Subject: small sorting robot for our bench lines

We build assembly and packing lines for small electronics workshops and sell them from a catalogue. We need a small driverless sorting robot that carries one work box between benches. Plan on 2,000 a year.

It runs on our tiles, 250 mm square, one lane per tile. Robots must be able to stand on neighbouring tiles, and one must turn on the spot while another drives past. On its way back without a box, it passes under shelves that leave 150 mm of height. Each tile has magnetic strips on both centre lines and a 13.56 MHz tag in its middle. Orders come by 2.4 GHz radio. Tile edges differ by up to 0.5 mm at full speed; at crawling speed, expect 2 mm steps and hollows.

The box is 160 mm square and weighs up to 2.3 kg full. Its centre of mass may lie 30 mm off the middle and 40 mm up. A worker lifts it out by hand, and must reach an on key and a stop key with the box aboard. We want 2 m/s and 2 m/s². If the radio or supply fails, the laden robot must stop within 1.2 m. Empty, it should weigh no more than 4 kg.

It should work for four hours, then recharge within ten minutes, four times a day for five years. We'll build the floor dock to suit your contacts: 13.5 V, up to 20 A, pressing 7 N on each of two contacts.

The halls are dusty and range from -20 to 55 °C. People will lean on it with 100 N and drag it by the box holder with 35 N. It will also hit rails, so allow 200 N on the nose.

Our customers have no repair shop. Tyres and battery must change with hand tools, without stripping the machine.

## Design

**A body that turns on one tile**

The tile sets the plan. A rectangle of 210 x 240 has a half diagonal of 159 mm; with a passing robot's 105 mm that makes 264, more than the 250 between lanes. On a round body, the widest point in a turn is the holder's corner, at a radius of 124.6. Beside a full circle of 240 it would have only 5 mm to spare, so I cut the circle to 210 by two flats. Turning beside a passing robot takes 229.6 and leaves 20 mm.

The wheels must share one axle through the body's middle, so that the robot turns about that point.

**Keeping the box low**

Two 36 mm gearmotors, each 67 long, lie back to back on the axle with 4 mm between them. Motors side by side would need belts to reach a common axle.

The battery cells are 63 tall. Stood on top of the motors, which reach 51 above the track, they would push the holder's rim to about 167. They therefore stand beside the motors, with their tops at 78. Five need 70 mm of length, and only 58 lies between motor and caster pocket, so three stand ahead of the axle and two behind. The holder's floor comes to 95 and its rim to 131.

The pocket is 176 square at its floor and leaves a 160 box 8 mm on each side. Notches front and rear cut the floor back to 54 from the centre, so 26 mm of the box's edge is free for fingers. The keys lie in the rear deck, behind the box.

**Four supports on an uneven track**

With a rigid chassis, one hollow can unload both drive wheels. Springs on both casters would let the body nod. I put both drives and the rear caster on one rocker, and rest the body on it by two pins 43 behind the axle, and on the front caster. All the wheels then keep their load. A 2 mm hollow under the drives swings the rocker 1.6 degrees; it has 2.1 each way.

The rocker is one frame of 3 mm aluminium 5052, laser-cut and folded, with its pivot holes reamed after bending. The pins turn in acetal blocks.

The front caster slides 4 mm against a spring. Its rate is 7.4 N/mm, so 3.5 mm of compression gives 26 N as fitted, and 55 N at the stop. With the load 38 mm forward (30 in the box, 8 from play) and braking at 2 m/s², the caster carries about 25 N, so the strut only just stays on its clip. Its plunger runs in two replaceable plain bushes.

With the load 38 mm back, accelerating at 2 m/s², inertia lifts the nose with about 0.6 N m. A 1.8 kg body and the load hold it down with about 0.9.

A lean of 100 N on the front rim would put over 100 N on the front caster. At a corner it acts about 60 mm outside the wheels and would tip the robot, with 6 N m against about 3 from the laden weight. Four skids moulded under the tub's edge, in line with the holder's corners, catch both. They stand 3 above the track, which clears a 2 mm step by 1. On level tiles the front ones land after 3.4 of the strut's 4 mm, when the caster carries 51 N. At a corner the robot tilts by up to 4 degrees before a skid lands; the lean is then at most 19 mm outside skid and wheel, and its 1.9 N m meet 2.6 from the empty robot's weight. A skid sits 9 mm from the tub's wall, so 100 N bends the 3 mm floor with 0.9 N m. Over 30 mm that is 20 MPa, under half the yield of PC-ABS.

The skids don't relieve the rear caster when someone leans on the middle of the rear rim. With the load 38 mm back and the caster's wheel swung inward, it gets up to about 120 N, so both casters are bought for 15 kg, or 147 N.

**Driving and stopping**

I estimate 3.2 kg empty, so 5.5 kg laden. Acceleration takes 11 N and rolling about 1 N. At a wheel radius of 33 mm that is 0.2 N m per wheel; at the 4 kg limit it would be 0.23. The bought 12 V gearmotors are used at 0.3 N m, with 0.5 for peaks. A speed of 2 m/s needs 579 rpm, and the controller allows 590.

Tyres set the real limit. The drive wheels carry about 24 N with the load centred, so 12 N asks for a friction of 0.5. With the load 38 mm forward they carry about 20 N, which asks for 0.6. That calls for polyurethane, moulded onto a glass-filled nylon hub. With the load 38 mm to one side, the lighter wheel carries only about 7 N, and half the thrust asks for nearly 0.9 there. How to share the thrust has still to be worked out.

If the supply fails, a circuit on the main board loads the motors as generators and brakes with 14 N. From 2 m/s that gives about 0.8 m, plus the time to notice the fault and some more as the force fades below 0.7 m/s. It needs a friction of 0.6, or 0.7 with the load forward, and about 1 on that lighter wheel.

Once the robot stands, its wheels must roll under a pull, or a drag by the holder could lift the nose. The controller therefore switches the motors' bridges off after a second's standing. The brake circuit works for only 5 seconds after a cut, from a capacitor that charges while the bridges are armed; at full force a stop takes about 0.8 seconds.

**Ten-minute charging**

Ordinary lithium-ion cells would make a smaller pack, but charging them in ten minutes, and in frost, would wear them out. Lithium titanate accepts both and is typically good for 10,000 cycles, against 7,300 asked. Five cells of 2.3 V and 2.9 Ah hold 33 Wh, or 4.8 hours at an estimated 7 W. At a steady 20 A, 2.9 Ah takes 8.7 minutes.

Two contacts under the nose would lift it: 14 N at 131 mm from the pins is 1.8 N m, against 0.8 from the body. I place one at the front left and one at the rear right. The net lift is then 0.6 N m, and the nose stays down.

**Making the pieces**

At 2,000 sets a year, the tub, shell, lid, holder, hub and pack tray justify moulds. All but the tray pull straight, so their recesses open upward or downward and their walls have draft; the tray needs one slide. Tub and shell are PC-ABS, the holder ABS, and the tray flame-retardant PC-ABS. The folded metal is laser-cut, flanges and plunger are turned, and insulating sheets are die-cut. Gearmotors, casters, cells, bushes and the radio module are bought.

A lean on the holder passes into the lid. From there, part goes into the shell's ledge and shelves, and part through rings over the battery straps into four posts of the tub.

**Boards and leads**

Twenty-four Hall sensors in four rows look at the strips from about 10 above the track, with the tag reader in their middle. The main board stands over the motors. The protection board stands upright against the cells' terminals, and their bars are soldered straight into it, so no wire joins a cell. AWG12 leads run from the charging pads to the pack. Only motor and encoder leads cross the rocker's joint, rising in line with their sockets.

**Assembly and service**

Inserts and bushes go into the tub first, then sensors, pads and standoffs, then the rocker with motors and wheels. The pivot blocks slide onto its pins. Casters, main board and the bench-tested pack follow, then shell, lid and holder.

Two screws from above free the holder and lid, and open a hatch over fuse and plugs. Four more and the keys' plug free the shell. A wheel then comes off with three screws: it slides out 8.8 and lifts away. With the shell off, the pack lifts out after four strap screws and five plugs, the aerial's among them.

**Check against the brief**

- Neighbouring tiles: met, about 10 mm between robots nose to tail. Turning beside a passing robot: met, 20 mm. Two robots turning side by side have under 1 mm, so the traffic server must forbid it.
- Height without a box: met, 131. Mass: 3.2 kg estimated, to be weighed.
- Box size and keys: met; the box ends at 88, the keys start at 91.5. Finger room under the box is only 10.5 high over the lid; to be tried with gloves.
- Speed and acceleration with 2.3 kg: met on motor torque; tyre grip on dusty tiles to be tested.
- Steps and hollows: the rocker's travel covers 2 mm. A 20 mm caster wheel needs a push of about 10 N to climb 2 mm laden, and 15 with the load forward, which asks 0.75 of the drive tyres. If they slip, the casters need larger wheels; to be tested, as are 0.5 mm edges at full speed.
- Stopping in 1.2 m: to be tested, as it depends on grip. A lost radio link must start the brake within 0.1 seconds, which isn't shown yet.
- Four hours, ten minutes and five years: to be tested. The charge current may taper near the end.
- Dock force: met if both contacts press together. The front one alone could lift the nose, so your dock must never press it alone; please confirm.
- 100 N lean: met at the holder's middle, where the nose sinks about 3 mm at the front pad, which stands 5.5 above the track. Met at the rim on level tiles: at the front, the skids leave the caster 51 N; at a corner, 1.9 N m stand against 2.6; at the rear, the caster gets up to about 120 N and is rated for 147. A 2 mm hollow under a skid adds tilt, and that sum is still to be done.
- 35 N drag: over 36 mm of the 3 mm holder wall the stress is about 23 MPa, below ABS's yield of roughly 40 at room temperature. At 55 °C it is lower, so a hot test must show whether the wall needs thickening. The lid's hooks and the two front screws see about 15 N, under 5 MPa in a hook; met for strength. Pulled backward at the rim, 35 N gives 3.8 N m about the pins, more than the 1.8 or so with which body and load hold down. As the wheels roll freely once the robot stands, a steady drag takes only the 1 N or so of rolling and the gearmotors' own friction, and the empty body's 0.8 N m keeps the nose down up to about 7 N; to be tested. A backward jerk of the full 35 N still lifts the empty robot's nose, as the body's inertia takes only about 0.5 off the 3.8 N m: missed. How to hold the nose down then has still to be worked out, and the model has nothing for it yet. Sideways, 35 N gives 4.6 N m about a wheel against 2.6 from the empty weight, so the robot tips unless its tyres slide first; this too must be solved before release.
- 200 N on the nose: to be tested.
- Strips, tag and radio: provided for; reading at speed to be tested.
- Temperature and dust: to be tested. The wheel wells are closed off, but the moving rocker needs gaps.
- Tyres and battery by hand tools: met. Both need holder, lid and shell off; whether that counts as stripping, you have yet to say.
- 2,000 a year: the processes suit it; not costed.

design.py (build123d, millimetres) builds the pieces and their assembly, and ends with product, the parts list, where each made piece names the folder of its shop programs. Its other words: bodies: what moves as one, the first standing still; joins: how the copies of a body hold; joints: a tree, each at 0 in the pose drawn; stops: copies that meet at the end of a range; couples: gears, screws, belts and cables; rolls: how it runs on the floor; springs: their two ends; order: each copy with the way it comes from, and how far; show: about six seconds of the product at work; along: threaded on before the wire is fixed; limbs: a latch, tab or flap that bends as part of its piece; carries: the load of its use; yearly: how many are made in a year; spec: the ratings, loads, sizes and flows of such a product; drives: what moves each axis; tools: tool points with their payload; unit: two parts of one bought reducer or screw; harnesses: wires and cables with their ends, holds and runs, cut to length; tolerances: datums, sizes and fits that matter, by piece. Part 1 of 2:

FILE: design.py
"""Mini sorting robot with a work-box holder. x runs along the wheel axle, the front is at -y, the track at z = 0."""
import functools
import math

from build123d import *


# Body
body_r = 120
body_w = 210
corner_r = 8
ground = 6  # underside above the track
seam_z = 43
lap, lap_play = 2, 0.3
key_w, key_h = 6, 6.5  # tab in the front seam
draft, rib_draft = 1, 0.5

# Tub
tub_draft = 1.5
tub_edge_r = 4
tub_wall, rib_t = 3, 1.8
floor_z = ground + tub_wall
boss_z, boss_d = 15, 8
insert_hole, insert_depth = 4, 7  # for M3 heat-set inserts
m3_clear = 3.4
well_y = 36  # end walls of the wheel wells
wheel_slot_l = 52
number_size, number_r, number_z = (56, 20, 0.3), 2, 28.5  # plate for the fleet number
skid_circle, skid_z, skid_d = 214, 3, 8  # four skids in line with the holder's corners catch a lean on its rim

# Shell
shoulder_r, shoulder_w, shoulder_z, shoulder_edge_r = 116, 208, 80, 3
crown_r, deck_z = 100, 82
shell_wall, ceiling_z, ceiling_r = 2.5, 79, 109
recess_circle, recess_angle, recess_w, recess_z = 110, 33, 7.4, 73
shell_seat_z = recess_z - shell_wall
key_y, key_pitch, key_size, key_top_z = 95, 24, (20, 7), 81.5
ledge_z, ledge_w = 80, 3.5
shelf_x, shelf_w = 55, 10

# Deck lid
lid_front, lid_top_z, lid_edge_r, lid_gap = -86, 84.5, 2.5, 2
lid_rear, lid_w, lid_corner_r, lid_wall, lid_play = 82, 142, 10, 2.5, 0.3
hook_x, hook_w, hook_t = 40, 14, 2  # two hooks slide under the shell's rear ledge
hook_y, hook_z = lid_rear - ledge_w - lid_play, ledge_z - shell_wall - 0.1
pin_hole_at, pin_hole_d = (-18, -81.5), 2

# Holder
rim_z, rim_w, rim_cut, rim_blend = 131, 190, 14, 12
holder_lean, holder_wall = 6, 3
holder_foot_z, holder_floor_z = 85.5, 95
notch_w, notch_y, notch_r = 60, 54, 8
wing_l, wing_x, wing_foot_z, wing_knee_z = 110, 104, 82.5, 120
skirt_t, holder_rib_t = 2, 1.2
holder_screws, holder_seat_z = (120, 80), 87
label_size, label_t = (58, 34), 0.2

# Drives. A flange stays on each shaft; with the shell off, the wheel's three screws come over the tub's rim in turn, and it slides off its spigot and lifts out.
wheel_d, wheel_w, wheel_track = 66, 16, 166
axle_z = wheel_d / 2
tread_t, tread_crown = 4, 0.3
tread_keys, tread_key_h, tread_key_l = 12, 1.5, 7  # lugs on the hub's rim
hub_wall, hub_web, hub_ribs, hub_rib_t = 2.5, 3, 12, 1.5
flange_d, flange_t, spigot_d, spigot_h, spigot_play, nose_d, nose_root_d, lead_in = 39, 7, 12, 2, 0.1, 8, 14, 0.3
wheel_bolt_circle, wheel_bolt_angles = 32, (30, 150, 270)
set_screw_d, set_screw_l, set_screw_angles, set_screw_way = 4, 8, (90, 210), (4.2, 7)  # the first bears on the shaft's flat
wheel_pull = (wheel_w - hub_web) / 2 + spigot_h + 0.3
shaft_d, shaft_play, shaft_flat, shaft_l, flat_l = 6, 0.02, 5.5, 14, 10
motor_d, gearbox_l, stator_l, encoder_l = 36, 24, 34, 9
pilot_d, pilot_h, motor_bolt_circle, motor_thread_l = 22, 2, 28, 7  # face of a 36 mm planetary gearbox
sun_d, ring_d = 7, 28
gear_ratio = 1 + ring_d / sun_d
bearing_d, bearing_split, bearing_w = 13, 8.2, 5  # ball bearing 686
bearing_zs = (pilot_h - bearing_w, -10)
phase_lead_z, encoder_lead_z, lead_nub = -49, -62.5, 1.5

# Rocker. One folded frame carries both drives and the rear caster; the body rides on it by two pins behind the axle.
pivot_y, pivot_z, pivot_d, pivot_l, pivot_grip, swing = 43, 23.5, 6, 12, 0.08, 2.1
bracket_x, bracket_t, bracket_corner_r, bend_r, cut_play = 69, 3, 3, 4, 0.3
bracket_y, bracket_foot_z, bracket_top_z, heel_y, shaft_slot_w = 38, 16, 60, 54, 7  # the frame's sides
beam_y, beam_top_z, lobe_w, lobe_past, lobe_r = 77, 56, 40, 14, 8  # its back, and the lobe for the caster
tie_d, tie_off, tie_angle, tie_thread_l = 6, 21.5, 48, 8  # cross tie beside the motors
tie_y, tie_z = tie_off * math.cos(math.radians(tie_angle)), axle_z + tie_off * math.sin(math.radians(tie_angle))
block_t, block_h, block_play, block_screw_pitch = 8, 14.5, 0.2, 13  # pivot blocks
block_screw_ys = (pivot_y - block_screw_pitch / 2, pivot_y + block_screw_pitch / 2)
block_bore = pivot_d + 0.15
block_x = bracket_x - block_play - block_t / 2

# Casters. The front strut slides in two bushes that can be changed. It stays on its clip under the rated load, also in braking, and gives when the wheel strikes a seam.
caster_y, caster_h, caster_wheel_d, caster_wheel_w, trail = 94, 29, 20, 9, 6
caster_head_d, caster_head_h, stem_d, stem_l = 20, 5, 5, 12
pocket_d, pocket_wall, pocket_draft = 36, 2, 2
shroud_d, shroud_t, shroud_z = 21.4, 1.5, 26.5  # a collar round the front caster's head keeps the wheel's dust from the bushes
lift = 4  # travel of the front caster
plunger_d, plunger_l, guide_d, guide_play, plunger_bore, plunger_thread_l = 12, 14, 8, 0.14, 4.2, 13.5
plunger_flats, plunger_flats_l = 10, 3.5  # for a spanner
lower_bush, upper_bush, bush_t = (plunger_d, 14, 9, 20), (guide_d, 10, 5.5, 15), 1  # bore, seat, length and flange, ISO 3547
bush_grip = 0.1  # the bushes' oversize in their seats
bush_seat_limits = (-0.06, 0.05)  # on the diameter of both moulded seats
spring_d, spring_wire, spring_coils, spring_free, spring_l = 11.5, 1.5, 6, 22.5, 19  # 26 N as fitted, 55 N at full lift
spring_seat_t = 1.8
clip_groove_d, clip_d, clip_t = 7, 14, 0.9  # DIN 6799 size 7
shim_t = 0.5  # DIN 988 size 8 x 14
washer_t, m3_washer_t = 1, 0.5  # ISO 7089 sizes 5 and 3
spring_z = caster_h + plunger_l
upper_seat_z = spring_z + spring_l + spring_seat_t
tower_z = upper_seat_z + upper_bush[2] - bush_t + 0.2
clip_z = tower_z + bush_t + shim_t
plunger_top = clip_z + 2.5 - caster_h

# Battery pack: five cells in a tray that straddles the motors; the protection board closes its terminal side
cell_l, cell_t, cell_h = 97, 14, 63  # 2.9 Ah prismatic titanate cell
terminal_w, terminal_h, terminal_pitch = 8, 2, 42
cell_end_x, cell_seat_z, block_y, cell_play = 44, 15, 71, 0.3
cell_ys = [-block_y + cell_t * (k + 0.5) for k in range(3)] + [block_y - cell_t * (k + 0.5) for k in range(2)]
cell_z, cell_top_z = cell_seat_z + cell_h / 2, cell_seat_z + cell_h
high_z, low_z = cell_z + terminal_pitch / 2, cell_z - terminal_pitch / 2
tray_wall, tray_z, tray_top_z, tray_sill_z = 1.6, 13.2, 70, 20
bridge_t, bridge_zs, lug_size = 2.4, (60, 54), (10, 7, 7)
tray_x = cell_end_x - cell_l - cell_play - tray_wall
cross_rib_y, outer_stop_x, inner_stop_x, stop_w, stop_z = 65, 35, 17, 14, 17
busbar_l, busbar_w, busbar_t, sight_hole_d = 24, 10, 1, 2.5
tab_w, tab_off, tab_h, tab_r = 5, 7, 7, 1  # each bar's solder tab
tab_slot = (tab_w + 1.2, busbar_t + 0.3)
busbar_x = cell_end_x + terminal_h
post_x, post_ys = 61, (-52, 60)  # posts that carry the straps and the deck
blocks = [(3, -block_y + 1.5 * cell_t), (2, block_y - cell_t)]  # cells in each block, and its middle
strap_l, strap_w, strap_t, strap_r, strap_play, channel_l, channel_depth = 132, 12, 1, 1, 0.5, 76, 9
foam_l, foam_w, foam_t, foam_squeeze = 40, 10, 3, 1  # one pad on each cell
cover_size, cover_x = (14, 46, 0.5), 46  # roofs over the terminals
shield_w, shield_t, shield_off = 15, 0.5, 2  # insulating strips between the bars and the board's solder joints
probe_size, probe_x, probe_z = (8, 4, 1.2), 16, 56  # thermistor on the foremost cell
strap_z = cell_top_z + foam_t - foam_squeeze

# Charging pads: minus under the nose, plus diagonally opposite, so that the dock presses 7 N on each without tipping the robot
pad_w, pad_l, pad_t, pad_sink, pad_gap, pad_y = 12, 25, 1.5, 1, 50, 88
pad_x = (pad_gap + pad_w) / 2
pad_z = ground + pad_sink - pad_t
stud_d, stud_l, stud_pitch = 4, 15, 13  # M4 clinch studs
ring_y, ring_z, ring_t = pad_y - stud_pitch / 2, floor_z + 4.6, 0.8

# Boards
board_t = 1.6
sensor_z = 10.5  # underside of floor board and reader
frame_out, frame_in, frame_corner_x, hall_pitch, halls_in_row = 120, 90, 52, 15, 6
row_off = (frame_out + frame_in) / 4
frame_screws, reader_screws = (128, 48), (57, 38)
ribbon_x, ribbon_y = -36, 35
strip_l, strip_w, strip_t, film_t = 88, 14, 0.5, 0.2
reader_size, reader_tail, ferrite_size = (64, 46), (-24, 37), (50, 38, 0.3)
standoff_l, main_screws = 40, (76, 44)
main_z = boss_z + standoff_l
main_x, main_y = (-66, 44), (-26, 28)
radio_at, header_pitch, socket_h = (37, -8), 2.54, 8.5
# The protection board stands upright; places on it are y and z.
guard_gap = 3  # the longest solder pins end 1.3 short of the insulating strips
guard_x = busbar_x + busbar_t + guard_gap
guard_y, guard_foot_z, guard_arch, guard_dip = 81, 18, (-20.5, 36), (-27, 22)
guard_screws = [(y, tray_top_z - lug_size[2] / 2) for y in (-76.5, -22.5, 28, 76.5)]
fuse_at, charge_tabs = (42, 66), {"CHG-": (-68, 71), "CHG+": (68, 71)}
guard_plugs = {"load": (-26, 39.5), "probe": (-77.5, probe_z), "data": (9, 64)}
main_plugs = {"supply": (-47, -12), "data": (0, 12), "floor": (ribbon_x, 13), "reader": (36, 13), "keys": (-62, 17), "motor": (20.5, 19), "encoder": (6.5, 21)}
reader_plug, key_plug_x = (25.5, 31.5), -28
key_board_z, key_board_size, key_screw_x = 72.8 - board_t, (94, 16), 42
mat_size, mat_t, mat_rim = (74, 13), 0.6, 1.5
pusher_z, pusher_d = 5.3, 4.5  # 0.2 over the switches
aerial_size, aerial_x, aerial_z = (10, 30, 0.3), 92, 27  # on the front wall of the right wheel well

UP = (Align.CENTER, Align.CENTER, Align.MIN)
DOWN = (Align.CENTER, Align.CENTER, Align.MAX)


def tan(degrees):
    return math.tan(math.radians(degrees))


def four(across, along):
    """The corners of a centred rectangle."""
    return [(i * across / 2, j * along / 2) for j in (-1, 1) for i in (-1, 1)]


def swung_z(y, z, degrees):
    """The height of a point of the rocker when it has swung; a positive angle lowers the drives."""
    return pivot_z + (y - pivot_y) * math.sin(math.radians(degrees)) + (z - pivot_z) * math.cos(math.radians(degrees))


def level(z):
    return Plane.XY.offset(z)


shell_screws = four(2 * recess_circle * math.sin(math.radians(recess_angle)), 2 * recess_circle * math.cos(math.radians(recess_angle)))
top_screws, under_screws = four(*holder_screws)[:2], four(*holder_screws)[2:]  # the front pair goes down into the shell, the rear pair up through the lid
aerial_y = -well_y - rib_t / 2 - (seam_z + lap - aerial_z) * tan(rib_draft)
strap_posts = [(x, y) for y in post_ys for x in (-post_x, post_x)]
block_screws = [(x, y) for x in (block_x, -block_x) for y in block_screw_ys]
motor_bolts = four(motor_bolt_circle / math.sqrt(2), motor_bolt_circle / math.sqrt(2))
skids = four(skid_circle / math.sqrt(2), skid_circle / math.sqrt(2))
wheel_bolts = [(wheel_bolt_circle / 2 * math.cos(math.radians(a)), wheel_bolt_circle / 2 * math.sin(math.radians(a))) for a in wheel_bolt_angles]
skirt_r = body_r - (seam_z - number_z) * tan(tub_draft)
studs = [(side * pad_x, side * y) for y in (ring_y + stud_pitch, ring_y) for side in (-1, 1)]
# Underside of each caster pocket's roof. The rear roof stops the rocker one way, two pads under its toes the other way.
roofs = {-caster_y: caster_h + lift + bush_t, caster_y: swung_z(caster_y + lobe_past, caster_h, -swing) - tub_wall}
toe_stop_z = swung_z(bracket_corner_r - bracket_y, bracket_foot_z + bracket_corner_r, swing) - bracket_corner_r
# Bars on the cells' terminals: net, the cells that each is welded to, and its height
busbars = [("B1", (1, 2), high_z), ("B2", (2, 3), low_z), ("B4", (4, 5), low_z)]
end_bars = [("B-", (1,), low_z), ("B3", (3,), high_z), ("B3", (4,), high_z), ("B+", (5,), high_z)]


def bar_y(cells):
    return sum(cell_ys[k - 1] for k in cells) / len(cells)


tabs = [(bar_y(cells), z + math.copysign(tab_off, cell_z - z)) for _, cells, z in busbars + end_bars]


def pins(points, root_z, tip_z, tip_d, angle=draft, mode=Mode.ADD):
    """Drafted posts, bosses or cored holes, narrowest at the tip."""
    length = abs(tip_z - root_z)
    with Locations(*[Location((x, y, root_z), (0 if tip_z > root_z else 180, 0, 0)) for x, y in points]):
        Cone(tip_d / 2 + length * tan(angle), tip_d / 2, length, align=UP, mode=mode)


def holes(points, top_z, d, depth):
    with Locations(*[(x, y, top_z) for x, y in points]):
        Cylinder(d / 2, depth, align=DOWN, mode=Mode.SUBTRACT)


def rib(x0, x1, y0, y1, root_z, tip_z):
    """A drafted rib; the sizes are those of its tip."""
    with BuildSketch(level(tip_z)) as tip:
        with Locations(((x0 + x1) / 2, (y0 + y1) / 2)):
            Rectangle(abs(x1 - x0), abs(y1 - y0))
    extrude(tip.sketch, amount=root_z - tip_z, taper=-rib_draft)


def plan(z, inset=0, r=body_r, w=body_w):
    """The body's outline: a circle with two flat sides."""
    with BuildSketch(level(z)) as outline:
        Circle(r - inset)
        Rectangle(w - 2 * inset, 3 * r, mode=Mode.INTERSECT)
        fillet(outline.vertices(), corner_r - inset)
    return outline.sketch


@functools.cache
def tub_hollows():
    """All that opens on the tub's underside."""
    with BuildPart() as hollows:
        for y, roof_z in roofs.items():
            pins([(0, y)], ground, roof_z, pocket_d - 2 * (roof_z - ground) * tan(pocket_draft), pocket_draft)
        fillet([e for e in hollows.edges().filter_by(GeomType.CIRCLE) if e.center().Z > floor_z], 1.5)
        pins([(0, caster_y)], roofs[caster_y], roofs[caster_y] + tub_wall, caster_head_d + 4)
        # the strut's dust collar, the seat of its lower bush, and its spring's room
        strut, roof_z = [(0, -caster_y)], roofs[-caster_y]
        seat_z = roof_z + lower_bush[2] - bush_t + 0.2
        pins(strut, roof_z, shroud_z, shroud_d + 2 * shroud_t, mode=Mode.SUBTRACT)
        pins(strut, shroud_z, roof_z, shroud_d, rib_draft)
        with Locations((0, -caster_y, roof_z)):
            Cylinder(lower_bush[1] / 2, seat_z - roof_z, align=UP)
        pins(strut, roof_z, roof_z + lead_in, lower_bush[1], 45)
        pins(strut, seat_z, spring_z + spring_l, plunger_d + 0.3, rib_draft)
        pins(strut, spring_z + spring_l, upper_seat_z, guide_d + 0.6, rib_draft)
        # cores of the tall posts
        pins(strap_posts, ground, strap_z - insert_depth - 3, 4.4)
        pins(shell_screws, ground, shell_seat_z - insert_depth - 3, 4.4, rib_draft)
        with BuildSketch(level(floor_z)):
            inner_x, outer_x = (wheel_track - wheel_w) / 2 - 1.5, (wheel_track + wheel_w) / 2 + wheel_pull + 0.4
            with GridLocations(inner_x + outer_x, 0, 2, 1):
                RectangleRounded(outer_x - inner_x, wheel_slot_l, 2)
        extrude(amount=-tub_wall, taper=-3)
        with BuildSketch(level(ground)):
            with Locations((-pad_x, -pad_y), (pad_x, pad_y)):
                RectangleRounded(pad_w + 0.6, pad_l + 0.6, 2)
        extrude(amount=pad_sink, taper=3)
        pins(studs, ground + pad_sink, floor_z, stud_d + 0.4)
    return hollows.part


@functools.cache
def make_tub():
    with BuildPart() as tub:
        extrude(plan(seam_z), amount=ground - seam_z, taper=tub_draft)
        fillet(tub.edges().group_by(Axis.Z)[0], tub_edge_r)
        # lap and key
        extrude(plan(seam_z, shell_wall / 2 + lap_play), amount=lap, taper=5)
        with BuildPart():
            with BuildSketch(Plane.XZ.offset(body_r - tub_wall - 1)):
                with Locations((0, seam_z)):
                    SlotOverall(2 * key_h, key_w, rotation=90)
            extrude(amount=tub_wall + 2)
            extrude(plan(seam_z, 0.1), amount=key_h + 1, taper=5, mode=Mode.INTERSECT)
        with BuildPart(mode=Mode.SUBTRACT) as room:
            extrude(plan(seam_z + key_h, tub_wall - key_h * tan(tub_draft)), amount=floor_z - seam_z - key_h, taper=tub_draft)
            fillet(room.edges().group_by(Axis.Z)[0], 0.8)
        # caster pockets and the spring's tower
        for y, roof_z in roofs.items():
            with BuildPart() as dome:
                pins([(0, y)], floor_z, roof_z + tub_wall, pocket_d + 2 * pocket_wall - 2 * (roof_z + tub_wall - ground) * tan(pocket_draft), pocket_draft)
                fillet(dome.edges().sort_by(Axis.Z)[-1], 1.5)
        step_z = roofs[-caster_y] + lower_bush[2] + 1
        pins([(0, -caster_y)], roofs[-caster_y] + tub_wall, step_z, lower_bush[1] + 2 * tub_wall)
        pins([(0, -caster_y)], step_z, tower_z, upper_bush[1] + 2 * tub_wall + 0.6)
        holes([(0, -caster_y)], tower_z, upper_bush[1], tower_z - upper_seat_z)
        pins([(0, -caster_y)], tower_z, tower_z - lead_in, upper_bush[1], 45, Mode.SUBTRACT)
        # wheel wells; the rocker's side closes each above its sill
        for side in (1, -1):
            well_x = bracket_x + bracket_t + 0.8
            for y in (-well_y, well_y):
                rib(side * well_x, side * (body_w / 2 - 2.2), y - rib_t / 2, y + rib_t / 2, floor_z, seam_z + lap)
            rib(side * (well_x - 1.7), side * (well_x + 0.3), -well_y - 0.5, well_y + 0.5, floor_z, toe_stop_z - 0.4)
            rib(side * bracket_x, side * (well_x + 0.1), -bracket_y, 8 - bracket_y, floor_z, toe_stop_z)
        # cross ribs, seats and stops of the pack's tray
        for cells, middle_y in blocks:
            end, margin = math.copysign(1, middle_y), 2 * cell_play + tray_wall
            inner_y, outer_y = block_y - cells * cell_t - margin, block_y + margin
            reach = math.sqrt((body_r - 2.8) ** 2 - cross_rib_y ** 2)
            y0, y1 = end * cross_rib_y - rib_t / 2, end * cross_rib_y + rib_t / 2
            rib(-reach, reach, y0, y1, floor_z, tray_z)
            rib(-rib_t / 2, rib_t / 2, end * (caster_y + pocket_d / 2), end * (body_r - 2.5), floor_z, roofs[end * caster_y] - 2)
            for x in (guard_x + cell_play, tray_x - cell_play - rib_t):
                rib(x, x + rib_t, y0 - 3, y1 + 3, floor_z, stop_z)
            for x in (-outer_stop_x, outer_stop_x):
                rib(x - stop_w / 2, x + stop_w / 2, end * outer_y, end * (outer_y + rib_t), floor_z, stop_z)
                rib(x - rib_t / 2, x + rib_t / 2, end * (frame_out / 2 + 1), end * (outer_y + 1), floor_z, tray_z)
            for x in (-inner_stop_x, inner_stop_x):
                rib(x - stop_w / 2, x + stop_w / 2, end * inner_y, end * (inner_y - rib_t), floor_z, stop_z)
                rib(x - rib_t / 2, x + rib_t / 2, end * (inner_y - 1), end * (frame_in / 2 - 1.5), floor_z, tray_z)
            rib(-inner_stop_x - stop_w / 2, inner_stop_x + stop_w / 2, end * (frame_in / 2 - 0.7 - rib_t), end * (frame_in / 2 - 0.7), floor_z, tray_z)
        # posts; those of the shell are tied to the wall
        pins(strap_posts, floor_z, strap_z, boss_d)
        pins(shell_screws, floor_z, shell_seat_z, boss_d, rib_draft)
        with BuildSketch(level(seam_z - 1)):
            for x, y in shell_screws:
                with PolarLocations(recess_circle + 5.5, 1, math.degrees(math.atan2(y, x))):
                    Rectangle(5, 3)
        extrude(amount=floor_z - seam_z + 1, taper=-rib_draft)
        # bosses
        low_bosses = block_screws + four(*main_screws)
        sensor_bosses = four(*frame_screws) + four(*reader_screws)
        pins(low_bosses, floor_z, boss_z, boss_d)
        pins(sensor_bosses, floor_z, sensor_z, 5.5)
        holes(low_bosses, boss_z, insert_hole, insert_depth)
        holes(strap_posts, strap_z, insert_hole, insert_depth + 1)
        holes(shell_screws, shell_seat_z, insert_hole, insert_depth)
        holes(sensor_bosses, sensor_z, 1.75, sensor_z - ground)
        # skids, hollow from above; their flanks ride up on an edge
        pins(skids, ground, skid_z, skid_d, 45)
        pins(skids, floor_z, ground, skid_d, 45, Mode.SUBTRACT)
        add(tub_hollows(), mode=Mode.SUBTRACT)
    return tub.part


def shell_wall_form(inset, top_z):
    """The shell's leaning wall as a solid, from the seam up."""
    share = (top_z - seam_z) / (shoulder_z - seam_z)
    with BuildPart() as form:
        loft([plan(seam_z, inset), plan(top_z, inset, body_r + (shoulder_r - body_r) * share, body_w + (shoulder_w - body_w) * share)], ruled=True)
    return form.part


def lid_outline(z, grow=0, grow_front=0):
    with BuildSketch(level(z)) as outline:
        with Locations((0, (lid_front - grow_front + lid_rear) / 2)):
            RectangleRounded(lid_w + 2 * grow, lid_rear - lid_front + grow_front + 2 * grow, lid_corner_r + grow)
    return outline.sketch


def recess_outline(z, width):
    """The four screw recesses, which run out through the shoulder."""
    with BuildSketch(level(z)) as outline:
        for x, y in shell_screws:
            with PolarLocations(recess_circle + 5, 1, math.degrees(math.atan2(y, x))):
                SlotCenterToCenter(10, width)
    return outline.sketch


@functools.cache
def shell_recesses():
    """All that opens on the shell's top."""
    with BuildPart() as recesses:
        extrude(lid_outline(ledge_z, lid_play, lid_gap), amount=4, taper=-3)
        with BuildSketch(level(ledge_z)) as hatch:
            add(lid_outline(0, -ledge_w))
            with Locations((0, top_screws[0][1])), GridLocations(2 * shelf_x + 20, 0, 2, 1):
                Rectangle(20, shelf_w, mode=Mode.SUBTRACT)
            fillet([v for v in hatch.vertices() if abs(v.Y - top_screws[0][1]) < shelf_w], 1.2)
        extrude(amount=-shell_wall)
        with Locations(*[(x, y, ledge_z) for x, y in top_screws]):
            Cylinder(insert_hole / 2, insert_depth, align=DOWN)
        extrude(recess_outline(recess_z, recess_w), amount=deck_z + 2 - recess_z, taper=-draft)
        with BuildSketch(level(ceiling_z)):
            with Locations((0, key_y)), GridLocations(key_pitch, 0, 3, 1):
                RectangleRounded(key_size[0] + 0.6, key_size[1] + 0.6, 1.8)
        extrude(amount=5, taper=-draft)
    return recesses.part


def key_notch():
    with BuildPart() as notch:
        with BuildSketch(Plane.XZ.offset(body_r - 5)):
            with Locations((0, seam_z)):
                SlotOverall(2 * (key_h + lap_play), key_w + 2 * lap_play, rotation=90)
        extrude(amount=8)
    return notch.part


@functools.cache
def make_shell():
    with BuildPart() as shell:
        add(shell_wall_form(0, deck_z + 1))
        with BuildSketch(Plane.XZ):
            fall = (deck_z - shoulder_z) / (shoulder_r - crown_r)
            Polygon((0, 0), (crown_r + 30, 0), (crown_r + 30, deck_z - 30 * fall), (crown_r, deck_z), (0, deck_z), align=None)
        revolve(mode=Mode.INTERSECT)
        fillet([e for e in shell.edges() if e.center().Z > shoulder_z - 1 and math.hypot(e.center().X, e.center().Y) > crown_r + 3], shoulder_edge_r)
        # the room inside, less the lid's ledge, the screw seats, the wheel wells and the key board's bosses
        with BuildPart(mode=Mode.SUBTRACT):
            add(shell_wall_form(shell_wall, deck_z))
            with BuildSketch(Plane.XZ):
                Polygon((0, 0), (ceiling_r + 20, 0), (ceiling_r + 20, ceiling_z - 9), (ceiling_r, ceiling_z), (0, ceiling_z), align=None)
            revolve(mode=Mode.INTERSECT)
            extrude(lid_outline(ledge_z - shell_wall, lid_play + shell_wall, lid_gap), amount=4, taper=-3, mode=Mode.SUBTRACT)
            extrude(recess_outline(shell_seat_z, recess_w + 2 * rib_t), amount=deck_z - shell_seat_z, taper=-draft, mode=Mode.SUBTRACT)
            with BuildPart(mode=Mode.SUBTRACT):
                for side in (1, -1):
                    well_x = bracket_x + bracket_t + 0.8
                    for y in (-well_y, well_y):
                        rib(side * well_x, side * body_w / 2, y - 0.6, y + 0.6, deck_z, seam_z + lap + lap_play)
                    rib(side * (well_x - 0.8), side * (well_x + 0.6), -well_y - 0.4, well_y + 0.4, deck_z, swung_z(-bracket_y, bracket_top_z, -swing) + 0.3)
                pins([(-key_screw_x, key_y), (key_screw_x, key_y)], deck_z, key_board_z + board_t, 5)
                pins(top_screws, deck_z, ledge_z - insert_depth - 1.5, boss_d)
        extrude(plan(seam_z, shell_wall / 2), amount=lap + lap_play, taper=5, mode=Mode.SUBTRACT)
        holes([(-key_screw_x, key_y), (key_screw_x, key_y)], ceiling_z, 1.75, 7)
        holes(shell_screws, recess_z, m3_clear, shell_wall)
        add(shell_recesses(), mode=Mode.SUBTRACT)
        add(key_notch(), mode=Mode.SUBTRACT)
    return shell.part


def hook_notches():
    """The room over the hooks' toes, open to the lid's rear edge."""
    with BuildPart() as notches:
        with BuildSketch(level(hook_z)):
            with Locations((-hook_x, hook_y), (hook_x, hook_y)):
                Rectangle(hook_w + 2, 2 * ledge_w, align=(Align.CENTER, Align.MIN))
        extrude(amount=lid_top_z + 1 - hook_z, taper=-3)
    return notches.part


def make_deck_lid():
    under_z = lid_top_z - lid_wall
    with BuildPart() as lid:
        extrude(lid_outline(ledge_z), amount=lid_top_z - ledge_z, taper=2)
        fillet(lid.edges().group_by(Axis.Z)[-1], lid_edge_r)
        extrude(lid_outline(ledge_z, -lid_wall), amount=under_z - ledge_z, taper=3, mode=Mode.SUBTRACT)
        pins(top_screws, under_z, ledge_z, 7)
        pins(under_screws, under_z, cell_top_z, 7.5)
        holes(four(*holder_screws), lid_top_z, m3_clear, 8)
        # rings that pass the load on to the straps and posts, with room for the screws' heads as the lid slides home
        rings = [(x, y + lid_gap / 2) for x, y in strap_posts]
        pins(rings, under_z, strap_z + strap_t, 12)
        pins(rings, strap_z + strap_t, under_z + 1, 9, mode=Mode.SUBTRACT)
        for x in (-hook_x, hook_x):
            rib(x - hook_w / 2, x + hook_w / 2, hook_y - lid_wall, hook_y + lid_play + lid_gap - 0.1, under_z, hook_z - hook_t)
        add(hook_notches(), mode=Mode.SUBTRACT)
        holes([pin_hole_at], lid_top_z, pin_hole_d, 5)
    return lid.part


def rim(inset):
    with BuildSketch(level(rim_z)) as outline:
        Rectangle(rim_w - 2 * inset, rim_w - 2 * inset)
        chamfer(outline.vertices(), rim_cut - inset * (2 - math.sqrt(2)))
        fillet(outline.vertices(), rim_blend - inset)
    return outline.sketch


def hand_notches(reach=rim_w / 2 + 5):
    """The two notches, through wall and floor, with the rounded corners of the walls."""
    with BuildPart() as notches:
        top_x = notch_w / 2 + (rim_z - holder_foot_z) * tan(draft)
        half = [(notch_w / 2, holder_foot_z), (top_x, rim_z), (top_x + 2 * notch_r, rim_z), (top_x + 2 * notch_r, rim_z + 2)]
        with BuildSketch(Plane.XZ) as section:
            Polygon(*half, *[(-x, z) for x, z in half[::-1]], align=None)
            fillet([v for v in section.vertices() if abs(abs(v.X) - top_x) < 0.01], notch_r)
        extrude(amount=reach, both=True)
        with BuildSketch(Plane.YZ):
            with Locations((0, holder_foot_z)):
                Trapezoid(2 * notch_y, 50, 90 - draft, align=(Align.CENTER, Align.MIN))
        extrude(amount=notch_w, both=True, mode=Mode.SUBTRACT)
    return notches.part


def wing_span():
    """The room between the wings' drafted ends."""
    with BuildPart() as span:
        spread = 50 * tan(2)
        with BuildSketch(Plane.YZ):
            Polygon((-wing_l / 2, wing_foot_z), (wing_l / 2, wing_foot_z), (wing_l / 2 + spread, wing_foot_z + 50), (-wing_l / 2 - spread, wing_foot_z + 50), align=None)
        extrude(amount=2 * wing_x, both=True)
    return span.part


@functools.cache
def holder_hollows():
    """All that opens on the holder's underside."""
    under_z = holder_floor_z - holder_wall
    wall_x = lambda z: rim_w / 2 - (rim_z - z) * tan(holder_lean)
    with BuildPart() as hollows:
        with BuildSketch(level(holder_foot_z)):
            add(rim(rim_w / 2 - wall_x(holder_foot_z) + skirt_t).moved(Pos(0, 0, -rim_z)))
            with GridLocations(0, 2 * (notch_y - skirt_t) + 60, 1, 2):
                Rectangle(notch_w + 2 * skirt_t, 60, mode=Mode.SUBTRACT)
            with GridLocations(holder_screws[0] / 2, 0, 3, 1):
                Rectangle(holder_rib_t, rim_w, mode=Mode.SUBTRACT)
            with GridLocations(0, holder_screws[1] / 2, 1, 3):
                Rectangle(rim_w, holder_rib_t, mode=Mode.SUBTRACT)
        extrude(amount=under_z - holder_foot_z, taper=draft)
        with BuildSketch(level(holder_foot_z)):
            Rectangle(2 * wall_x(holder_foot_z) + 1, rim_w)
        extrude(amount=wing_foot_z - holder_foot_z, taper=-3)
        pins(under_screws, under_z, lid_top_z, boss_d, mode=Mode.SUBTRACT)
        pins(top_screws, under_z, lid_top_z, recess_w + 2 * skirt_t, mode=Mode.SUBTRACT)
        pins(top_screws, lid_top_z, holder_seat_z, m3_clear)
        with Locations(*[(x, y, lid_top_z) for x, y in under_screws]):
            Cylinder(insert_hole / 2, under_z - lid_top_z, align=UP)
        # the wings are hollow
        tip_z = wing_knee_z - 5
        tip_x = wing_x - skirt_t - (wing_x - rim_w / 2 - 0.3) * (tip_z - wing_foot_z) / (wing_knee_z - wing_foot_z)
        for side in (1, -1):
            for z, x0, x1, length in ((wing_foot_z, wall_x(wing_foot_z), wing_x - skirt_t, wing_l - 3), (tip_z, wall_x(tip_z) - 0.4, tip_x, wing_l - 4)):
                with BuildSketch(level(z)):
                    with Locations((side * (x0 + x1) / 2, 0)):
                        Rectangle(x1 - x0, length)
            loft(ruled=True)
    return hollows.part


def screw_wells():
    with BuildPart() as wells:
        pins(top_screws, holder_floor_z, holder_seat_z, recess_w)
    return wells.part


@functools.cache
def make_holder():
    with BuildPart() as holder:
        extrude(rim(0), amount=holder_foot_z - rim_z, taper=holder_lean)
        with BuildPart():
            half = [(wing_x, wing_foot_z), (rim_w / 2 + 0.3, wing_knee_z), (rim_w / 2, rim_z)]
            with BuildSketch(Plane.XZ):
                Polygon(*half, *[(-x, z) for x, z in half[::-1]], align=None)
            extrude(amount=wing_l, both=True)
            add(wing_span(), mode=Mode.INTERSECT)
        with BuildPart(mode=Mode.SUBTRACT) as pocket:
            extrude(rim(holder_wall), amount=holder_floor_z - rim_z, taper=holder_lean)
            fillet(pocket.edges().group_by(Axis.Z)[0], 1.5)
        add(hand_notches(), mode=Mode.SUBTRACT)
        add(holder_hollows(), mode=Mode.SUBTRACT)
        add(screw_wells(), mode=Mode.SUBTRACT)
    return holder.part


def plate(length, width, thickness, r, points=(), d=0):
    with BuildPart() as part:
        with BuildSketch():
            RectangleRounded(length, width, r)
        extrude(amount=thickness)
        if points:
            holes(points, thickness, d, thickness)
    return part.part


def make_label():
    return plate(*label_size, label_t, 1.5)


def make_number_plate():
    """Curved to the skirt; z = 0 is the middle of its sticky back."""
    length, height, thickness = number_size
    with BuildPart() as number:
        with BuildSketch(Plane.XZ):
            with Locations((0, -skirt_r)):
                Circle(skirt_r + thickness)
                Circle(skirt_r, mode=Mode.SUBTRACT)
        extrude(amount=height, both=True)
        with BuildSketch():
            RectangleRounded(2 * skirt_r * math.sin(length / 2 / skirt_r), height, number_r)
        extrude(amount=height, both=True, mode=Mode.INTERSECT)
    return number.part


def make_keypad():
    """Power key, lamp window and stop key; z = 0 is the key board's top."""
    height = ceiling_z - key_board_z - board_t
    with BuildPart() as keypad:
        with BuildSketch():
            RectangleRounded(*mat_size, 3)
        extrude(amount=height, taper=draft)
        with BuildSketch():
            RectangleRounded(mat_size[0] - 2 * mat_rim, mat_size[1] - 2 * mat_rim, 1.5)
        extrude(amount=height - mat_t, taper=draft, mode=Mode.SUBTRACT)
        pins([(-key_pitch, 0), (key_pitch, 0)], height - mat_t, pusher_z, pusher_d)
        with BuildSketch(level(height)):
            with GridLocations(key_pitch, 0, 3, 1):
                RectangleRounded(*key_size, 1.5)
        extrude(amount=key_top_z - ceiling_z, taper=draft)
        fillet(keypad.edges().group_by(Axis.Z)[-1], 0.5)
    return keypad.part


# Where the rocker's bends begin: on its back, on its sides, and on either side of the lobe's bend
back_x, side_y = bracket_x - bend_r, beam_y - bend_r
lobe_y, lobe_z = beam_y + bracket_t + bend_r, caster_h + bracket_t + bend_r


def rocker_side():
    """In y and z. The gearmotor's shaft comes up the slot, then its pilot enters the bore."""
    with BuildSketch() as face:
        Polygon((-bracket_y, bracket_foot_z), (heel_y, bracket_foot_z), (side_y - 6, caster_h), (side_y, caster_h), (side_y, beam_top_z), (bracket_y + 2, beam_top_z),
                (bracket_y - 2, bracket_top_z), (-bracket_y, bracket_top_z), align=None)
        fillet([v for v in face.vertices() if v.X < side_y - 1], bracket_corner_r)
        # the screws' slots open into the pilot hole, which leaves no thin webs
        with Locations((0, axle_z)):
            Circle((pilot_d + cut_play) / 2, mode=Mode.SUBTRACT)
            for turn in (45, -45):
                SlotCenterToCenter(motor_bolt_circle, m3_clear, rotation=turn, mode=Mode.SUBTRACT)
            Rectangle(shaft_slot_w, axle_z, align=(Align.CENTER, Align.MAX), mode=Mode.SUBTRACT)
        with Locations((tie_y, tie_z)):
            Circle(m3_clear / 2, mode=Mode.SUBTRACT)
    return face.sketch


def rocker_back():
    """In x and z, with a relief on each side of the lobe's bend."""
    with BuildSketch() as back:
        with Locations((0, caster_h)):
            Rectangle(2 * back_x, beam_top_z - caster_h, align=(Align.CENTER, Align.MIN))
            Rectangle(lobe_w + bracket_t, 2 * (lobe_z - caster_h), mode=Mode.SUBTRACT)
            with GridLocations(lobe_w + bracket_t, 0, 2, 1):
                SlotCenterToCenter(2 * (lobe_z - caster_h) + 1, bracket_t, rotation=90, mode=Mode.SUBTRACT)
    return back.sketch


def rocker_lobe():
    """The rear caster's seat, in x and y."""
    with BuildSketch() as lobe:
        with Locations((0, lobe_y)):
            Rectangle(lobe_w, caster_y + lobe_past - lobe_y, align=(Align.CENTER, Align.MIN))
        fillet(lobe.vertices().group_by(Axis.Y)[-1], lobe_r)
        with Locations((0, caster_y)):
            Circle((stem_d + cut_play) / 2, mode=Mode.SUBTRACT)
    return lobe.sketch


def rocker_bend(centre, quarter):
    with BuildSketch() as bend:
        with Locations(centre):
            Circle(bend_r + bracket_t)
            Circle(bend_r, mode=Mode.SUBTRACT)
            Rectangle(bend_r + bracket_t, bend_r + bracket_t, align=quarter, mode=Mode.INTERSECT)
    return bend.sketch


def make_rocker_frame():
    with BuildPart() as frame:
        extrude(Plane.YZ.offset(bracket_x) * rocker_side(), amount=bracket_t)
        extrude(level(caster_h) * rocker_bend((back_x, side_y), Align.MIN), amount=beam_top_z - caster_h)
        mirror(about=Plane.YZ)
        extrude(Plane.XZ.offset(-beam_y) * rocker_back(), amount=-bracket_t)
        extrude(Plane.YZ * rocker_bend((lobe_y, lobe_z), Align.MAX), amount=lobe_w / 2, both=True)
        extrude(level(caster_h) * rocker_lobe(), amount=bracket_t)
        with Locations(Location((0, pivot_y, pivot_z), (0, 90, 0))):
            Hole(pivot_d / 2)  # 6 H7
    return frame.part


def make_cross_tie():
    with BuildPart() as rod:
        Cylinder(tie_d / 2, bracket_x, align=UP)
        holes([(0, 0)], bracket_x, 3, tie_thread_l)  # M3
        chamfer(rod.edges().group_by(Axis.Z)[-1], lead_in)
        holes([(0, 0)], bracket_x, 2.5, tie_thread_l + 2)
        mirror(about=Plane.XY)
    return rod.part


def block_face():
    """A pivot block's outline, in y and z: a screw passes on each side of the pin."""
    with BuildSketch() as face:
        with Locations((pivot_y, boss_z)):
            RectangleRounded(block_screw_pitch + boss_d, block_h, 0.5, align=(Align.CENTER, Align.MIN))
    return face.sketch


def make_pivot_block():
    with BuildPart() as block:
        extrude(block_face(), amount=block_t)
        holes([(pivot_y, pivot_z)], block_t, block_bore, block_t)
        chamfer(block.edges().filter_by(GeomType.CIRCLE).group_by(SortBy.RADIUS)[-1], lead_in)
        with Locations(*[Location((y, boss_z, block_t / 2), (90, 0, 0)) for y in block_screw_ys]):
            Hole(m3_clear / 2)
    return block.part


hub_r = wheel_d / 2 - tread_t
wheel_seat_x = (wheel_track - hub_web) / 2
nose_z = bracket_x + pilot_h - wheel_seat_x  # the flange's nose stops on the outer bearing's inner ring


def radial(angle, r):
    """A place on a set screw's axis in the drive flange; its z points outward."""
    return Rot(0, 0, angle) * Location((r, 0, -flange_t / 2), (0, 90, 0))


def make_drive_flange():
    """Slides onto the gearmotor's shaft by hand; z = 0 is the wheel's seat."""
    spigot_r, (way_d, way_l) = (spigot_d - spigot_play) / 2, set_screw_way
    with BuildPart() as flange:
        with BuildSketch(Plane.XZ) as section:
            Polygon((shaft_d / 2, nose_z), (nose_d / 2, nose_z), (nose_d / 2, nose_z + 0.5), (nose_root_d / 2, -flange_t), (flange_d / 2, -flange_t), (flange_d / 2, 0),
                    (spigot_r, 0), (spigot_r, spigot_h), (shaft_d / 2, spigot_h), align=None)  # bore 6 H7
            corners = section.vertices().group_by(Axis.X)
            chamfer([*corners[0], *corners[-1], section.vertices().group_by(Axis.Y)[-1].sort_by(Axis.X)[-1]], lead_in)
        revolve()
        holes(wheel_bolts, 0, 3, flange_t)  # M3
        with Locations(*[radial(angle, flange_d / 2) for angle in set_screw_angles]):
            Cylinder(set_screw_d / 2, flange_d / 2 - 1, align=DOWN, mode=Mode.SUBTRACT)  # M4
            Cylinder(way_d / 2, way_l, align=DOWN, mode=Mode.SUBTRACT)
    return flange.part


def hub_blank():
    """The hub's rim with the lugs that key the tread, as a solid; z = 0 is the middle of the tread."""
    with BuildPart() as blank:
        for end in (1, -1):
            pins([(0, 0)], 0, end * wheel_w / 2, 2 * hub_r)
        with PolarLocations(hub_r, tread_keys):
            Box(2 * tread_key_h, tread_key_l, hub_wall)
    return blank.part


def make_wheel_hub():
    """Alike on both faces, so that it fits either way round."""
    inner_r, rib_r = hub_r - hub_wall, flange_d / 2 + 1.5
    with BuildPart() as hub:
        add(hub_blank())
        for end in (1, -1):
            pins([(0, 0)], end * wheel_w / 2, end * hub_web / 2, 2 * inner_r, mode=Mode.SUBTRACT)
            with BuildSketch(level(end * (wheel_w / 2 - 1.5))):
                with PolarLocations(rib_r, hub_ribs):
                    Rectangle(inner_r + 1 - rib_r, hub_rib_t, align=(Align.MIN, Align.CENTER))
            extrude(amount=-end * (wheel_w / 2 - 1.5), taper=-draft)
        Hole(spigot_d / 2)
        for end in (1, -1):
            pins([(0, 0)], end * hub_web / 2, end * (hub_web / 2 - 0.5), spigot_d, 45, Mode.SUBTRACT)
        holes(wheel_bolts, hub_web / 2, m3_clear, hub_web)
    return hub.part


def make_tread():
    edge_r = wheel_d / 2 - tread_crown
    with BuildPart() as tread:
        with BuildSketch(Plane.XZ) as section:
            with BuildLine():
                Polyline((edge_r, wheel_w / 2), (hub_r - 1, wheel_w / 2), (hub_r - 1, -wheel_w / 2), (edge_r, -wheel_w / 2))
                ThreePointArc((edge_r, -wheel_w / 2), (wheel_d / 2, 0), (edge_r, wheel_w / 2))
            make_face()
            fillet(section.vertices().group_by(Axis.X)[-1], 1.5)
        revolve()
        add(hub_blank(), mode=Mode.SUBTRACT)
    return tread.part


def make_plunger():
    """Guide of the sprung caster; z = 0 seats on the caster's head. A spanner holds its flats, and a key reaches the caster's stem down its bore."""
    with BuildPart() as plunger:
        for d, top_z in ((plunger_d, plunger_l), (guide_d, plunger_top)):
            Cylinder((d - guide_play) / 2, top_z, align=UP)
            chamfer(plunger.edges().group_by(Axis.Z)[-1], lead_in)
        with BuildSketch(Plane.XZ):
            with Locations((clip_groove_d / 2, clip_z - caster_h)):
                Rectangle(1, clip_t + 0.05, align=Align.MIN)
            Polygon((0, 0), (stem_d / 2 + lead_in, 0), (stem_d / 2, lead_in), (stem_d / 2, plunger_thread_l), (0, plunger_thread_l), align=None)  # M5
        revolve(mode=Mode.SUBTRACT)
        Hole(plunger_bore / 2)
        with GridLocations(0, plunger_flats + 2, 1, 2):
            Box(plunger_d, 2, plunger_flats_l, align=UP, mode=Mode.SUBTRACT)
    return plunger.part


def tube(outer, bore, length):
    with BuildPart() as part:
        Cylinder(outer / 2, length, align=UP)
        Hole(bore / 2)
    return part.part


def make_spring():
    return tube(spring_d, spring_d - 2 * spring_wire, spring_l)


@functools.cache
def tray_pockets():
    """The room for the two blocks of cells, open upward and on the terminal side, and the thermistor's notch."""
    with BuildPart() as pockets:
        for cells, y in blocks:
            half = cells * cell_t / 2 + cell_play
            rib(tray_x + tray_wall, guard_x + 2, y - half, y + half, tray_top_z, cell_seat_z)
        with BuildSketch(level(probe_z - probe_size[1])):
            with Locations((probe_x + 5, -block_y - 1)):
                Rectangle(probe_size[0] + 14, 6)
        extrude(amount=tray_top_z - probe_z + probe_size[1], taper=-3)
    return pockets.part


def lug_holes():
    """Holes for the board's screws, and room for the solder joints of fuse holder and supply socket."""
    with BuildPart() as cored:
        with Locations(Plane.YZ):
            pins(guard_screws, guard_x, guard_x + 1.2 - lug_size[0], 2.2, rib_draft)
            pins([(fuse_at[0] + fuse_pins[0][1], fuse_at[1] + fuse_pins[0][0])], guard_x, guard_x - 1.5, 3)
            pins([guard_plugs["load"]], guard_x, guard_x - 2, 8)
    return cored.part


@functools.cache
def make_pack_tray():
    with BuildPart() as tray:
        for cells, y in blocks:
            half = cells * cell_t / 2 + cell_play + tray_wall
            rib(tray_x, guard_x + 1, y - half, y + half, tray_top_z, tray_z)
        fillet(tray.edges().group_by(Axis.Z)[0], 0.8)
        # two bridges over the motors, and lugs for the board's screws
        rib(tray_x - 1, tray_x - 1 + bridge_t, -block_y, block_y, tray_top_z, bridge_zs[0])
        rib(guard_x - bridge_t, guard_x + 1, blocks[0][1], blocks[1][1], tray_top_z, bridge_zs[1])
        for y, _ in guard_screws:
            rib(guard_x - lug_size[0], guard_x + 1, y - lug_size[1] / 2, y + lug_size[1] / 2, tray_top_z, tray_top_z - lug_size[2])
        add(tray_pockets(), mode=Mode.SUBTRACT)
        # a sill stops every cell below its terminals
        for cells, y in blocks:
            half = cells * cell_t / 2 + 1
            rib(cell_end_x + cell_play, cell_end_x + cell_play + tray_wall, y - half, y + half, cell_seat_z, tray_sill_z)
        split(bisect_by=Plane.YZ.offset(guard_x), keep=Keep.BOTTOM)
        add(lug_holes(), mode=Mode.SUBTRACT)
    return tray.part


def make_bar(length, sight_xs):
    """A bar along x, with a tab on its -y side that is bent up to pass through the protection board."""
    bend_y = busbar_t / 2 + tab_r - tab_off
    with BuildPart() as bar:
        add(plate(length, busbar_w, busbar_t, 2, [(x, 0) for x in sight_xs], sight_hole_d))
        with BuildSketch(Plane.YZ):
            with Locations((bend_y, busbar_t + tab_r)):
                Circle(tab_r + busbar_t)
                Circle(tab_r, mode=Mode.SUBTRACT)
                Rectangle(tab_r + busbar_t, tab_r + busbar_t, align=Align.MAX, mode=Mode.INTERSECT)
            with Locations((bend_y, 0)):
                Rectangle(1, busbar_t, align=Align.MIN)
            with Locations((-tab_off, tab_h)):
                Rectangle(busbar_t, tab_h - busbar_t - tab_r, align=(Align.CENTER, Align.MAX))
        extrude(amount=tab_w / 2, both=True)
    return bar.part


def make_busbar():
    return make_bar(busbar_l, (-cell_t / 2, cell_t / 2))


def make_end_bar():
    return make_bar(busbar_w, (0,))


def make_terminal_cover():
    return plate(*cover_size, 1.5)


def make_bar_shield(cells):
    """Covers one row of bars over the whole width of its block."""
    return plate(cells * cell_t - 0.5, shield_w, shield_t, 1)


def make_front_bar_shield():
    return make_bar_shield(blocks[0][0])


def make_rear_bar_shield():
    return make_bar_shield(blocks[1][0])


def web_w(cells):
    """A strap's width between its bends."""
    return cells * cell_t + 2 * (strap_play - strap_r)


def strap_web(cells, middle_y):
    """A strap's flat top with its two ears; y = 0 is the middle of its block."""
    with BuildSketch() as web:
        Rectangle(channel_l, web_w(cells))
        with Locations((0, post_ys[middle_y > 0] - middle_y)):
            RectangleRounded(strap_l, strap_w, 3)
            with GridLocations(2 * post_x, 0, 2, 1):
                Circle(m3_clear / 2, mode=Mode.SUBTRACT)
        fillet([v for v in web.vertices() if abs(abs(v.X) - channel_l / 2) < 0.01 and abs(v.Y) < web_w(cells) / 2 - 1], 3)
    return web.sketch


def make_strap(cells, middle_y):
    """A channel that presses a block of cells down and holds its top fore and aft."""
    with BuildPart() as strap:
        with BuildSketch(Plane.YZ):
            with Locations((web_w(cells) / 2, -strap_r)):
                Circle(strap_r + strap_t)
                Circle(strap_r, mode=Mode.SUBTRACT)
                Rectangle(strap_r + strap_t, strap_r + strap_t, align=Align.MIN, mode=Mode.INTERSECT)
                with Locations((strap_r, 0)):
                    Rectangle(strap_t, channel_depth - strap_r, align=(Align.MIN, Align.MAX))
            mirror(about=Plane.YZ)
        extrude(amount=channel_l / 2, both=True)
        extrude(strap_web(cells, middle_y), amount=strap_t)
    return strap.part


def make_front_strap():
    return make_strap(*blocks[0])


def make_rear_strap():
    return make_strap(*blocks[1])


def make_foam_pad():
    return plate(foam_l, foam_w, foam_t, 1)


def make_charging_pad():
    return plate(pad_w, pad_l, pad_t, 2, [(0, -stud_pitch / 2), (0, stud_pitch / 2)], stud_d)


def make_backing_strip():
    return plate(strip_w, strip_l, strip_t, 1)


def make_strip_film():
    return plate(strip_w + 1, strip_l + 1, film_t, 1)


def make_floor_board():
    with BuildPart() as board:
        with BuildSketch() as outline:
            Rectangle(frame_out, frame_in)
            Rectangle(2 * frame_corner_x, frame_out)
            with Locations(*four(*frame_screws)):
                Rectangle(8, 10)
            with BuildSketch(mode=Mode.SUBTRACT) as window:
                Rectangle(frame_in, frame_in)
                chamfer(window.vertices(), 6)
            with Locations((ribbon_x + 9.5, ribbon_y - 6)):
                Rectangle(20, 18, align=(Align.MAX, Align.MIN))  # carries the ribbon's socket
            fillet(outline.vertices(), 1)
        extrude(amount=board_t)
        holes(four(*frame_screws), board_t, 2.5, board_t)
    return board.part


def make_reader_board():
    with BuildPart() as board:
        with BuildSketch() as outline:
            Rectangle(*reader_size)
            with Locations((reader_tail[0], 0)):
                Rectangle(reader_size[0] / 2 - reader_tail[0], reader_tail[1], align=Align.MIN)
            fillet(outline.vertices(), 1.5)
        extrude(amount=board_t)
        holes(four(*reader_screws), board_t, 2.5, board_t)
    return board.part


fuse_pins, charge_tab_pins = four(9.9, 3.4), (-2.54, 2.54)
header_pins = [(i * header_pitch / 2, (j - 1.5) * header_pitch) for i in (-1, 1) for j in range(4)]

def make_main_board():
    with BuildPart() as board:
        with BuildSketch():
            with Locations((main_x[0], main_y[0])):
                RectangleRounded(main_x[1] - main_x[0], main_y[1] - main_y[0], 2, align=Align.MIN)
        extrude(amount=board_t)
        holes(four(*main_screws), board_t, 3.2, board_t)
        holes([(radio_at[0] + x, radio_at[1] + y) for x, y in header_pins], board_t, 1, board_t)
    return board.part


def make_protection_board():
    with BuildPart() as board:
        with BuildSketch() as outline:
            with Locations((0, guard_foot_z)):
                Rectangle(2 * guard_y, cell_top_z - guard_foot_z, align=(Align.CENTER, Align.MIN))
            chamfer(outline.vertices().group_by(Axis.Y)[-1], 6)
            # cut away over the gearbox, under the cables, and ahead of the rocker's back
            for (y0, y1), z0, z1 in ((guard_arch, 0, bridge_zs[1]), (guard_dip, tray_top_z, deck_z), ((block_y + 1, body_r), 0, bracket_top_z)):
                with Locations((y0, z0)):
                    Rectangle(y1 - y0, z1 - z0, align=Align.MIN, mode=Mode.SUBTRACT)
            fillet(outline.vertices(), 2)
            with Locations(*tabs):
                SlotOverall(*tab_slot, mode=Mode.SUBTRACT)
        extrude(amount=board_t)
        holes(guard_screws, board_t, 3.2, board_t)
        holes([(y, z + off) for y, z in charge_tabs.values() for off in charge_tab_pins], board_t, 1.5, board_t)
        holes([(fuse_at[0] + y, fuse_at[1] + x) for x, y in fuse_pins], board_t, 1.8, board_t)
    return board.part


def make_key_board():
    return plate(*key_board_size, board_t, 4, [(-key_screw_x, 0), (key_screw_x, 0)], 2.5)


# Bought units. The gearmotor's parts share one frame: z = 0 is its mounting face, the shaft points to +z.
def make_gearbox():
    with BuildPart() as gearbox:
        Cylinder(motor_d / 2, gearbox_l, align=DOWN)
        Cylinder(pilot_d / 2, pilot_h, align=UP)
        chamfer(gearbox.edges().group_by(Axis.Z)[-1], 0.4)
        Hole(bearing_d / 2 - 1)
        for z in bearing_zs:
            holes([(0, 0)], z + bearing_w, bearing_d, bearing_w)
        holes([(0, 0)], bearing_zs[1], ring_d, gearbox_l)
        holes(motor_bolts, 0, 3, motor_thread_l)
    return gearbox.part


def make_output_shaft():
    with BuildPart() as shaft:
        carrier_z = bearing_zs[1] - 0.5
        with Locations((0, 0, carrier_z)):
            Cylinder((shaft_d - shaft_play) / 2, shaft_l - carrier_z, align=UP)
            chamfer(shaft.edges().group_by(Axis.Z)[-1], 0.3)
            Cylinder(nose_d / 2, 0.5, align=UP)
            Cylinder(ring_d / 2 - 1.5, 3.5, align=DOWN)
            with PolarLocations((ring_d + sun_d) / 4, 3), Locations((0, 0, -3.5)):
                Cylinder((ring_d - sun_d) / 4 - 0.2, 7, align=DOWN)
        with Locations((0, shaft_flat - shaft_d / 2, shaft_l)):
            Box(shaft_d, 1, flat_l, align=(Align.CENTER, Align.MIN, Align.MAX), mode=Mode.SUBTRACT)
    return shaft.part


def lead_outlet(z, width):
    with Locations((0, motor_d / 2, z)):
        Box(4, 2 * lead_nub, width)


def make_motor_stator():
    with BuildPart() as stator:
        with Locations((0, 0, -gearbox_l)):
            Cylinder(motor_d / 2, stator_l, align=DOWN)
        chamfer(stator.edges().filter_by(GeomType.CIRCLE), 0.5)
        lead_outlet(phase_lead_z, 9)
        holes([(0, 0)], -gearbox_l - 4, 18, stator_l - 8)
        holes([(0, 0)], -gearbox_l, 4.06, stator_l)
    return stator.part


def make_motor_rotor():
    back_z = -gearbox_l - stator_l
    with BuildPart() as rotor:
        # sun pinion, shaft, magnets, encoder magnet
        for d, top_z, length in ((sun_d, -14.5, 9), (4, -gearbox_l + 1, stator_l + 2), (17, -gearbox_l - 4.2, stator_l - 8.4), (6, back_z - 0.5, 2.5)):
            with Locations((0, 0, top_z)):
                Cylinder(d / 2, length, align=DOWN)
    return rotor.part


def make_encoder():
    with BuildPart() as encoder:
        with Locations((0, 0, -gearbox_l - stator_l)):
            Cylinder(motor_d / 2, encoder_l, align=DOWN)
        fillet(encoder.edges().group_by(Axis.Z)[0], 1)
        lead_outlet(encoder_lead_z, 6)
        holes([(0, 0)], -gearbox_l - stator_l, 12, 4.5)
    return encoder.part


def make_bearing_outer_ring():
    return tube(bearing_d, bearing_split + 0.1, bearing_w)


def make_bearing_inner_ring():
    return tube(bearing_split, shaft_d - shaft_play, bearing_w)


def make_caster_head():
    """z = 0 is the face that seats."""
    with BuildPart() as head:
        Cylinder(caster_head_d / 2, caster_head_h, align=DOWN)
        fillet(head.edges().group_by(Axis.Z)[-1], 1)
        Cylinder(stem_d / 2, stem_l, align=UP)
        chamfer(head.edges().group_by(Axis.Z)[-1], 0.5)
        with BuildSketch(level(stem_l)):
            RegularPolygon(1.25, 6, major_radius=False)
        extrude(amount=-2.5, mode=Mode.SUBTRACT)
        Cylinder(2.5, caster_head_h + 2, align=DOWN)  # king pin
        with Locations((0, 0, -caster_head_h - 1.6)):
            Cylinder(4, 1, align=DOWN)
    return head.part


def make_caster_fork():
    """In the head's frame; the wheel trails to +y."""
    top_z, pin_z, inside = -caster_head_h - 0.05, caster_wheel_d / 2 - caster_h, caster_wheel_w + 0.6
    with BuildPart() as fork:
        with BuildSketch(Plane.YZ) as cheek:
            Polygon((-7, top_z), (trail - 3.5, pin_z - 3.5), (trail + 4, pin_z - 3.5), (7, top_z), align=None)
            fillet(cheek.vertices().group_by(Axis.Y)[0], 3)
        extrude(amount=inside / 2 + 1.5, both=True)
        with Locations((0, 0, top_z - 1.5)):
            Box(inside, 40, 40, align=DOWN, mode=Mode.SUBTRACT)
            Cylinder(caster_head_d / 2, 1.5, align=UP)
        with Locations((0, trail, pin_z)):
            Cylinder(1.5, inside + 4.5, rotation=(0, 90, 0))
    return fork.part


def make_caster_wheel():
    with BuildPart() as wheel:
        Cylinder(caster_wheel_d / 2, caster_wheel_w)
        fillet(wheel.edges().filter_by(GeomType.CIRCLE), 2.5)
        Hole(1.55)
    return wheel.part


def make_cell():
    """x = 0 is the end with the terminals."""
    with BuildPart() as cell:
        with BuildSketch(Plane.YZ):
            RectangleRounded(cell_t, cell_h, 1.5)
        extrude(amount=-cell_l)
        with BuildSketch(Plane.YZ):
            with GridLocations(0, terminal_pitch, 1, 2):
                RectangleRounded(terminal_w, terminal_w, 1)
        extrude(amount=terminal_h)
        with BuildSketch(Plane.YZ):
            SlotOverall(10, 5, rotation=90)  # vent
        extrude(amount=-0.4, mode=Mode.SUBTRACT)
    return cell.part


def make_fuse_holder():
    with BuildPart() as holder:
        Box(16, 6.7, 7.4, align=UP)
        with Locations(*fuse_pins):
            Box(1.4, 0.5, 2.8, align=DOWN)
        with Locations((0, 0, 7.4)), GridLocations(8.1, 0, 2, 1):
            Box(2.8, 0.76, 7, align=DOWN, mode=Mode.SUBTRACT)  # the contacts pinch the blades
    return holder.part


def make_fuse():
    """Mini blade fuse, ISO 8820-3; z = 0 is the root of its blades."""
    with BuildPart() as fuse:
        Box(10.9, 3.8, 8.8, align=UP)
        with GridLocations(8.1, 0, 2, 1):
            Box(2.8, 0.8, 6.8, align=DOWN)
    return fuse.part


def make_charge_tab():
    """Blade 6.3 x 0.8, DIN 46244, on two solder pins."""
    with BuildPart() as tab:
        Box(0.8, 6.3, 10.5, align=UP)
        chamfer(tab.edges().group_by(Axis.Z)[-1].filter_by(Axis.X), 1)
        with Locations(*[(0, y) for y in charge_tab_pins]):
            Box(0.8, 1.1, 2.8, align=DOWN)
    return tab.part


def make_radio_socket():
    with BuildPart() as socket:
        Box(2 * header_pitch, 4 * header_pitch, socket_h, align=UP)
        holes(header_pins, socket_h, 0.7, 6.5)
        with Locations(*header_pins):
            Cylinder(0.35, 3, align=DOWN)
    return socket.part


def make_radio():
    """z = 0 seats on the socket. Pin 1, ground, is at +x, -y."""
    with BuildPart() as radio:
        Box(2 * header_pitch, 4 * header_pitch, 2.5, align=UP)
        with Locations(*header_pins):
            Cylinder(0.35, 6, align=DOWN)
        with Locations((-11, 0, 2.5)):
            Box(29, 15, 1, align=UP)
            Box(14, 13, 3.2, align=UP)  # screening can
        with Locations((-22.5, 0, 3.5)):
            Cylinder(1, 1.2, align=UP)  # U.FL socket
    return radio.part


def make_aerial():
    return plate(*aerial_size, 1)


def make_thermistor():
    return plate(*probe_size, 1)


def make_ferrite_sheet():
    return plate(*ferrite_size, 2)
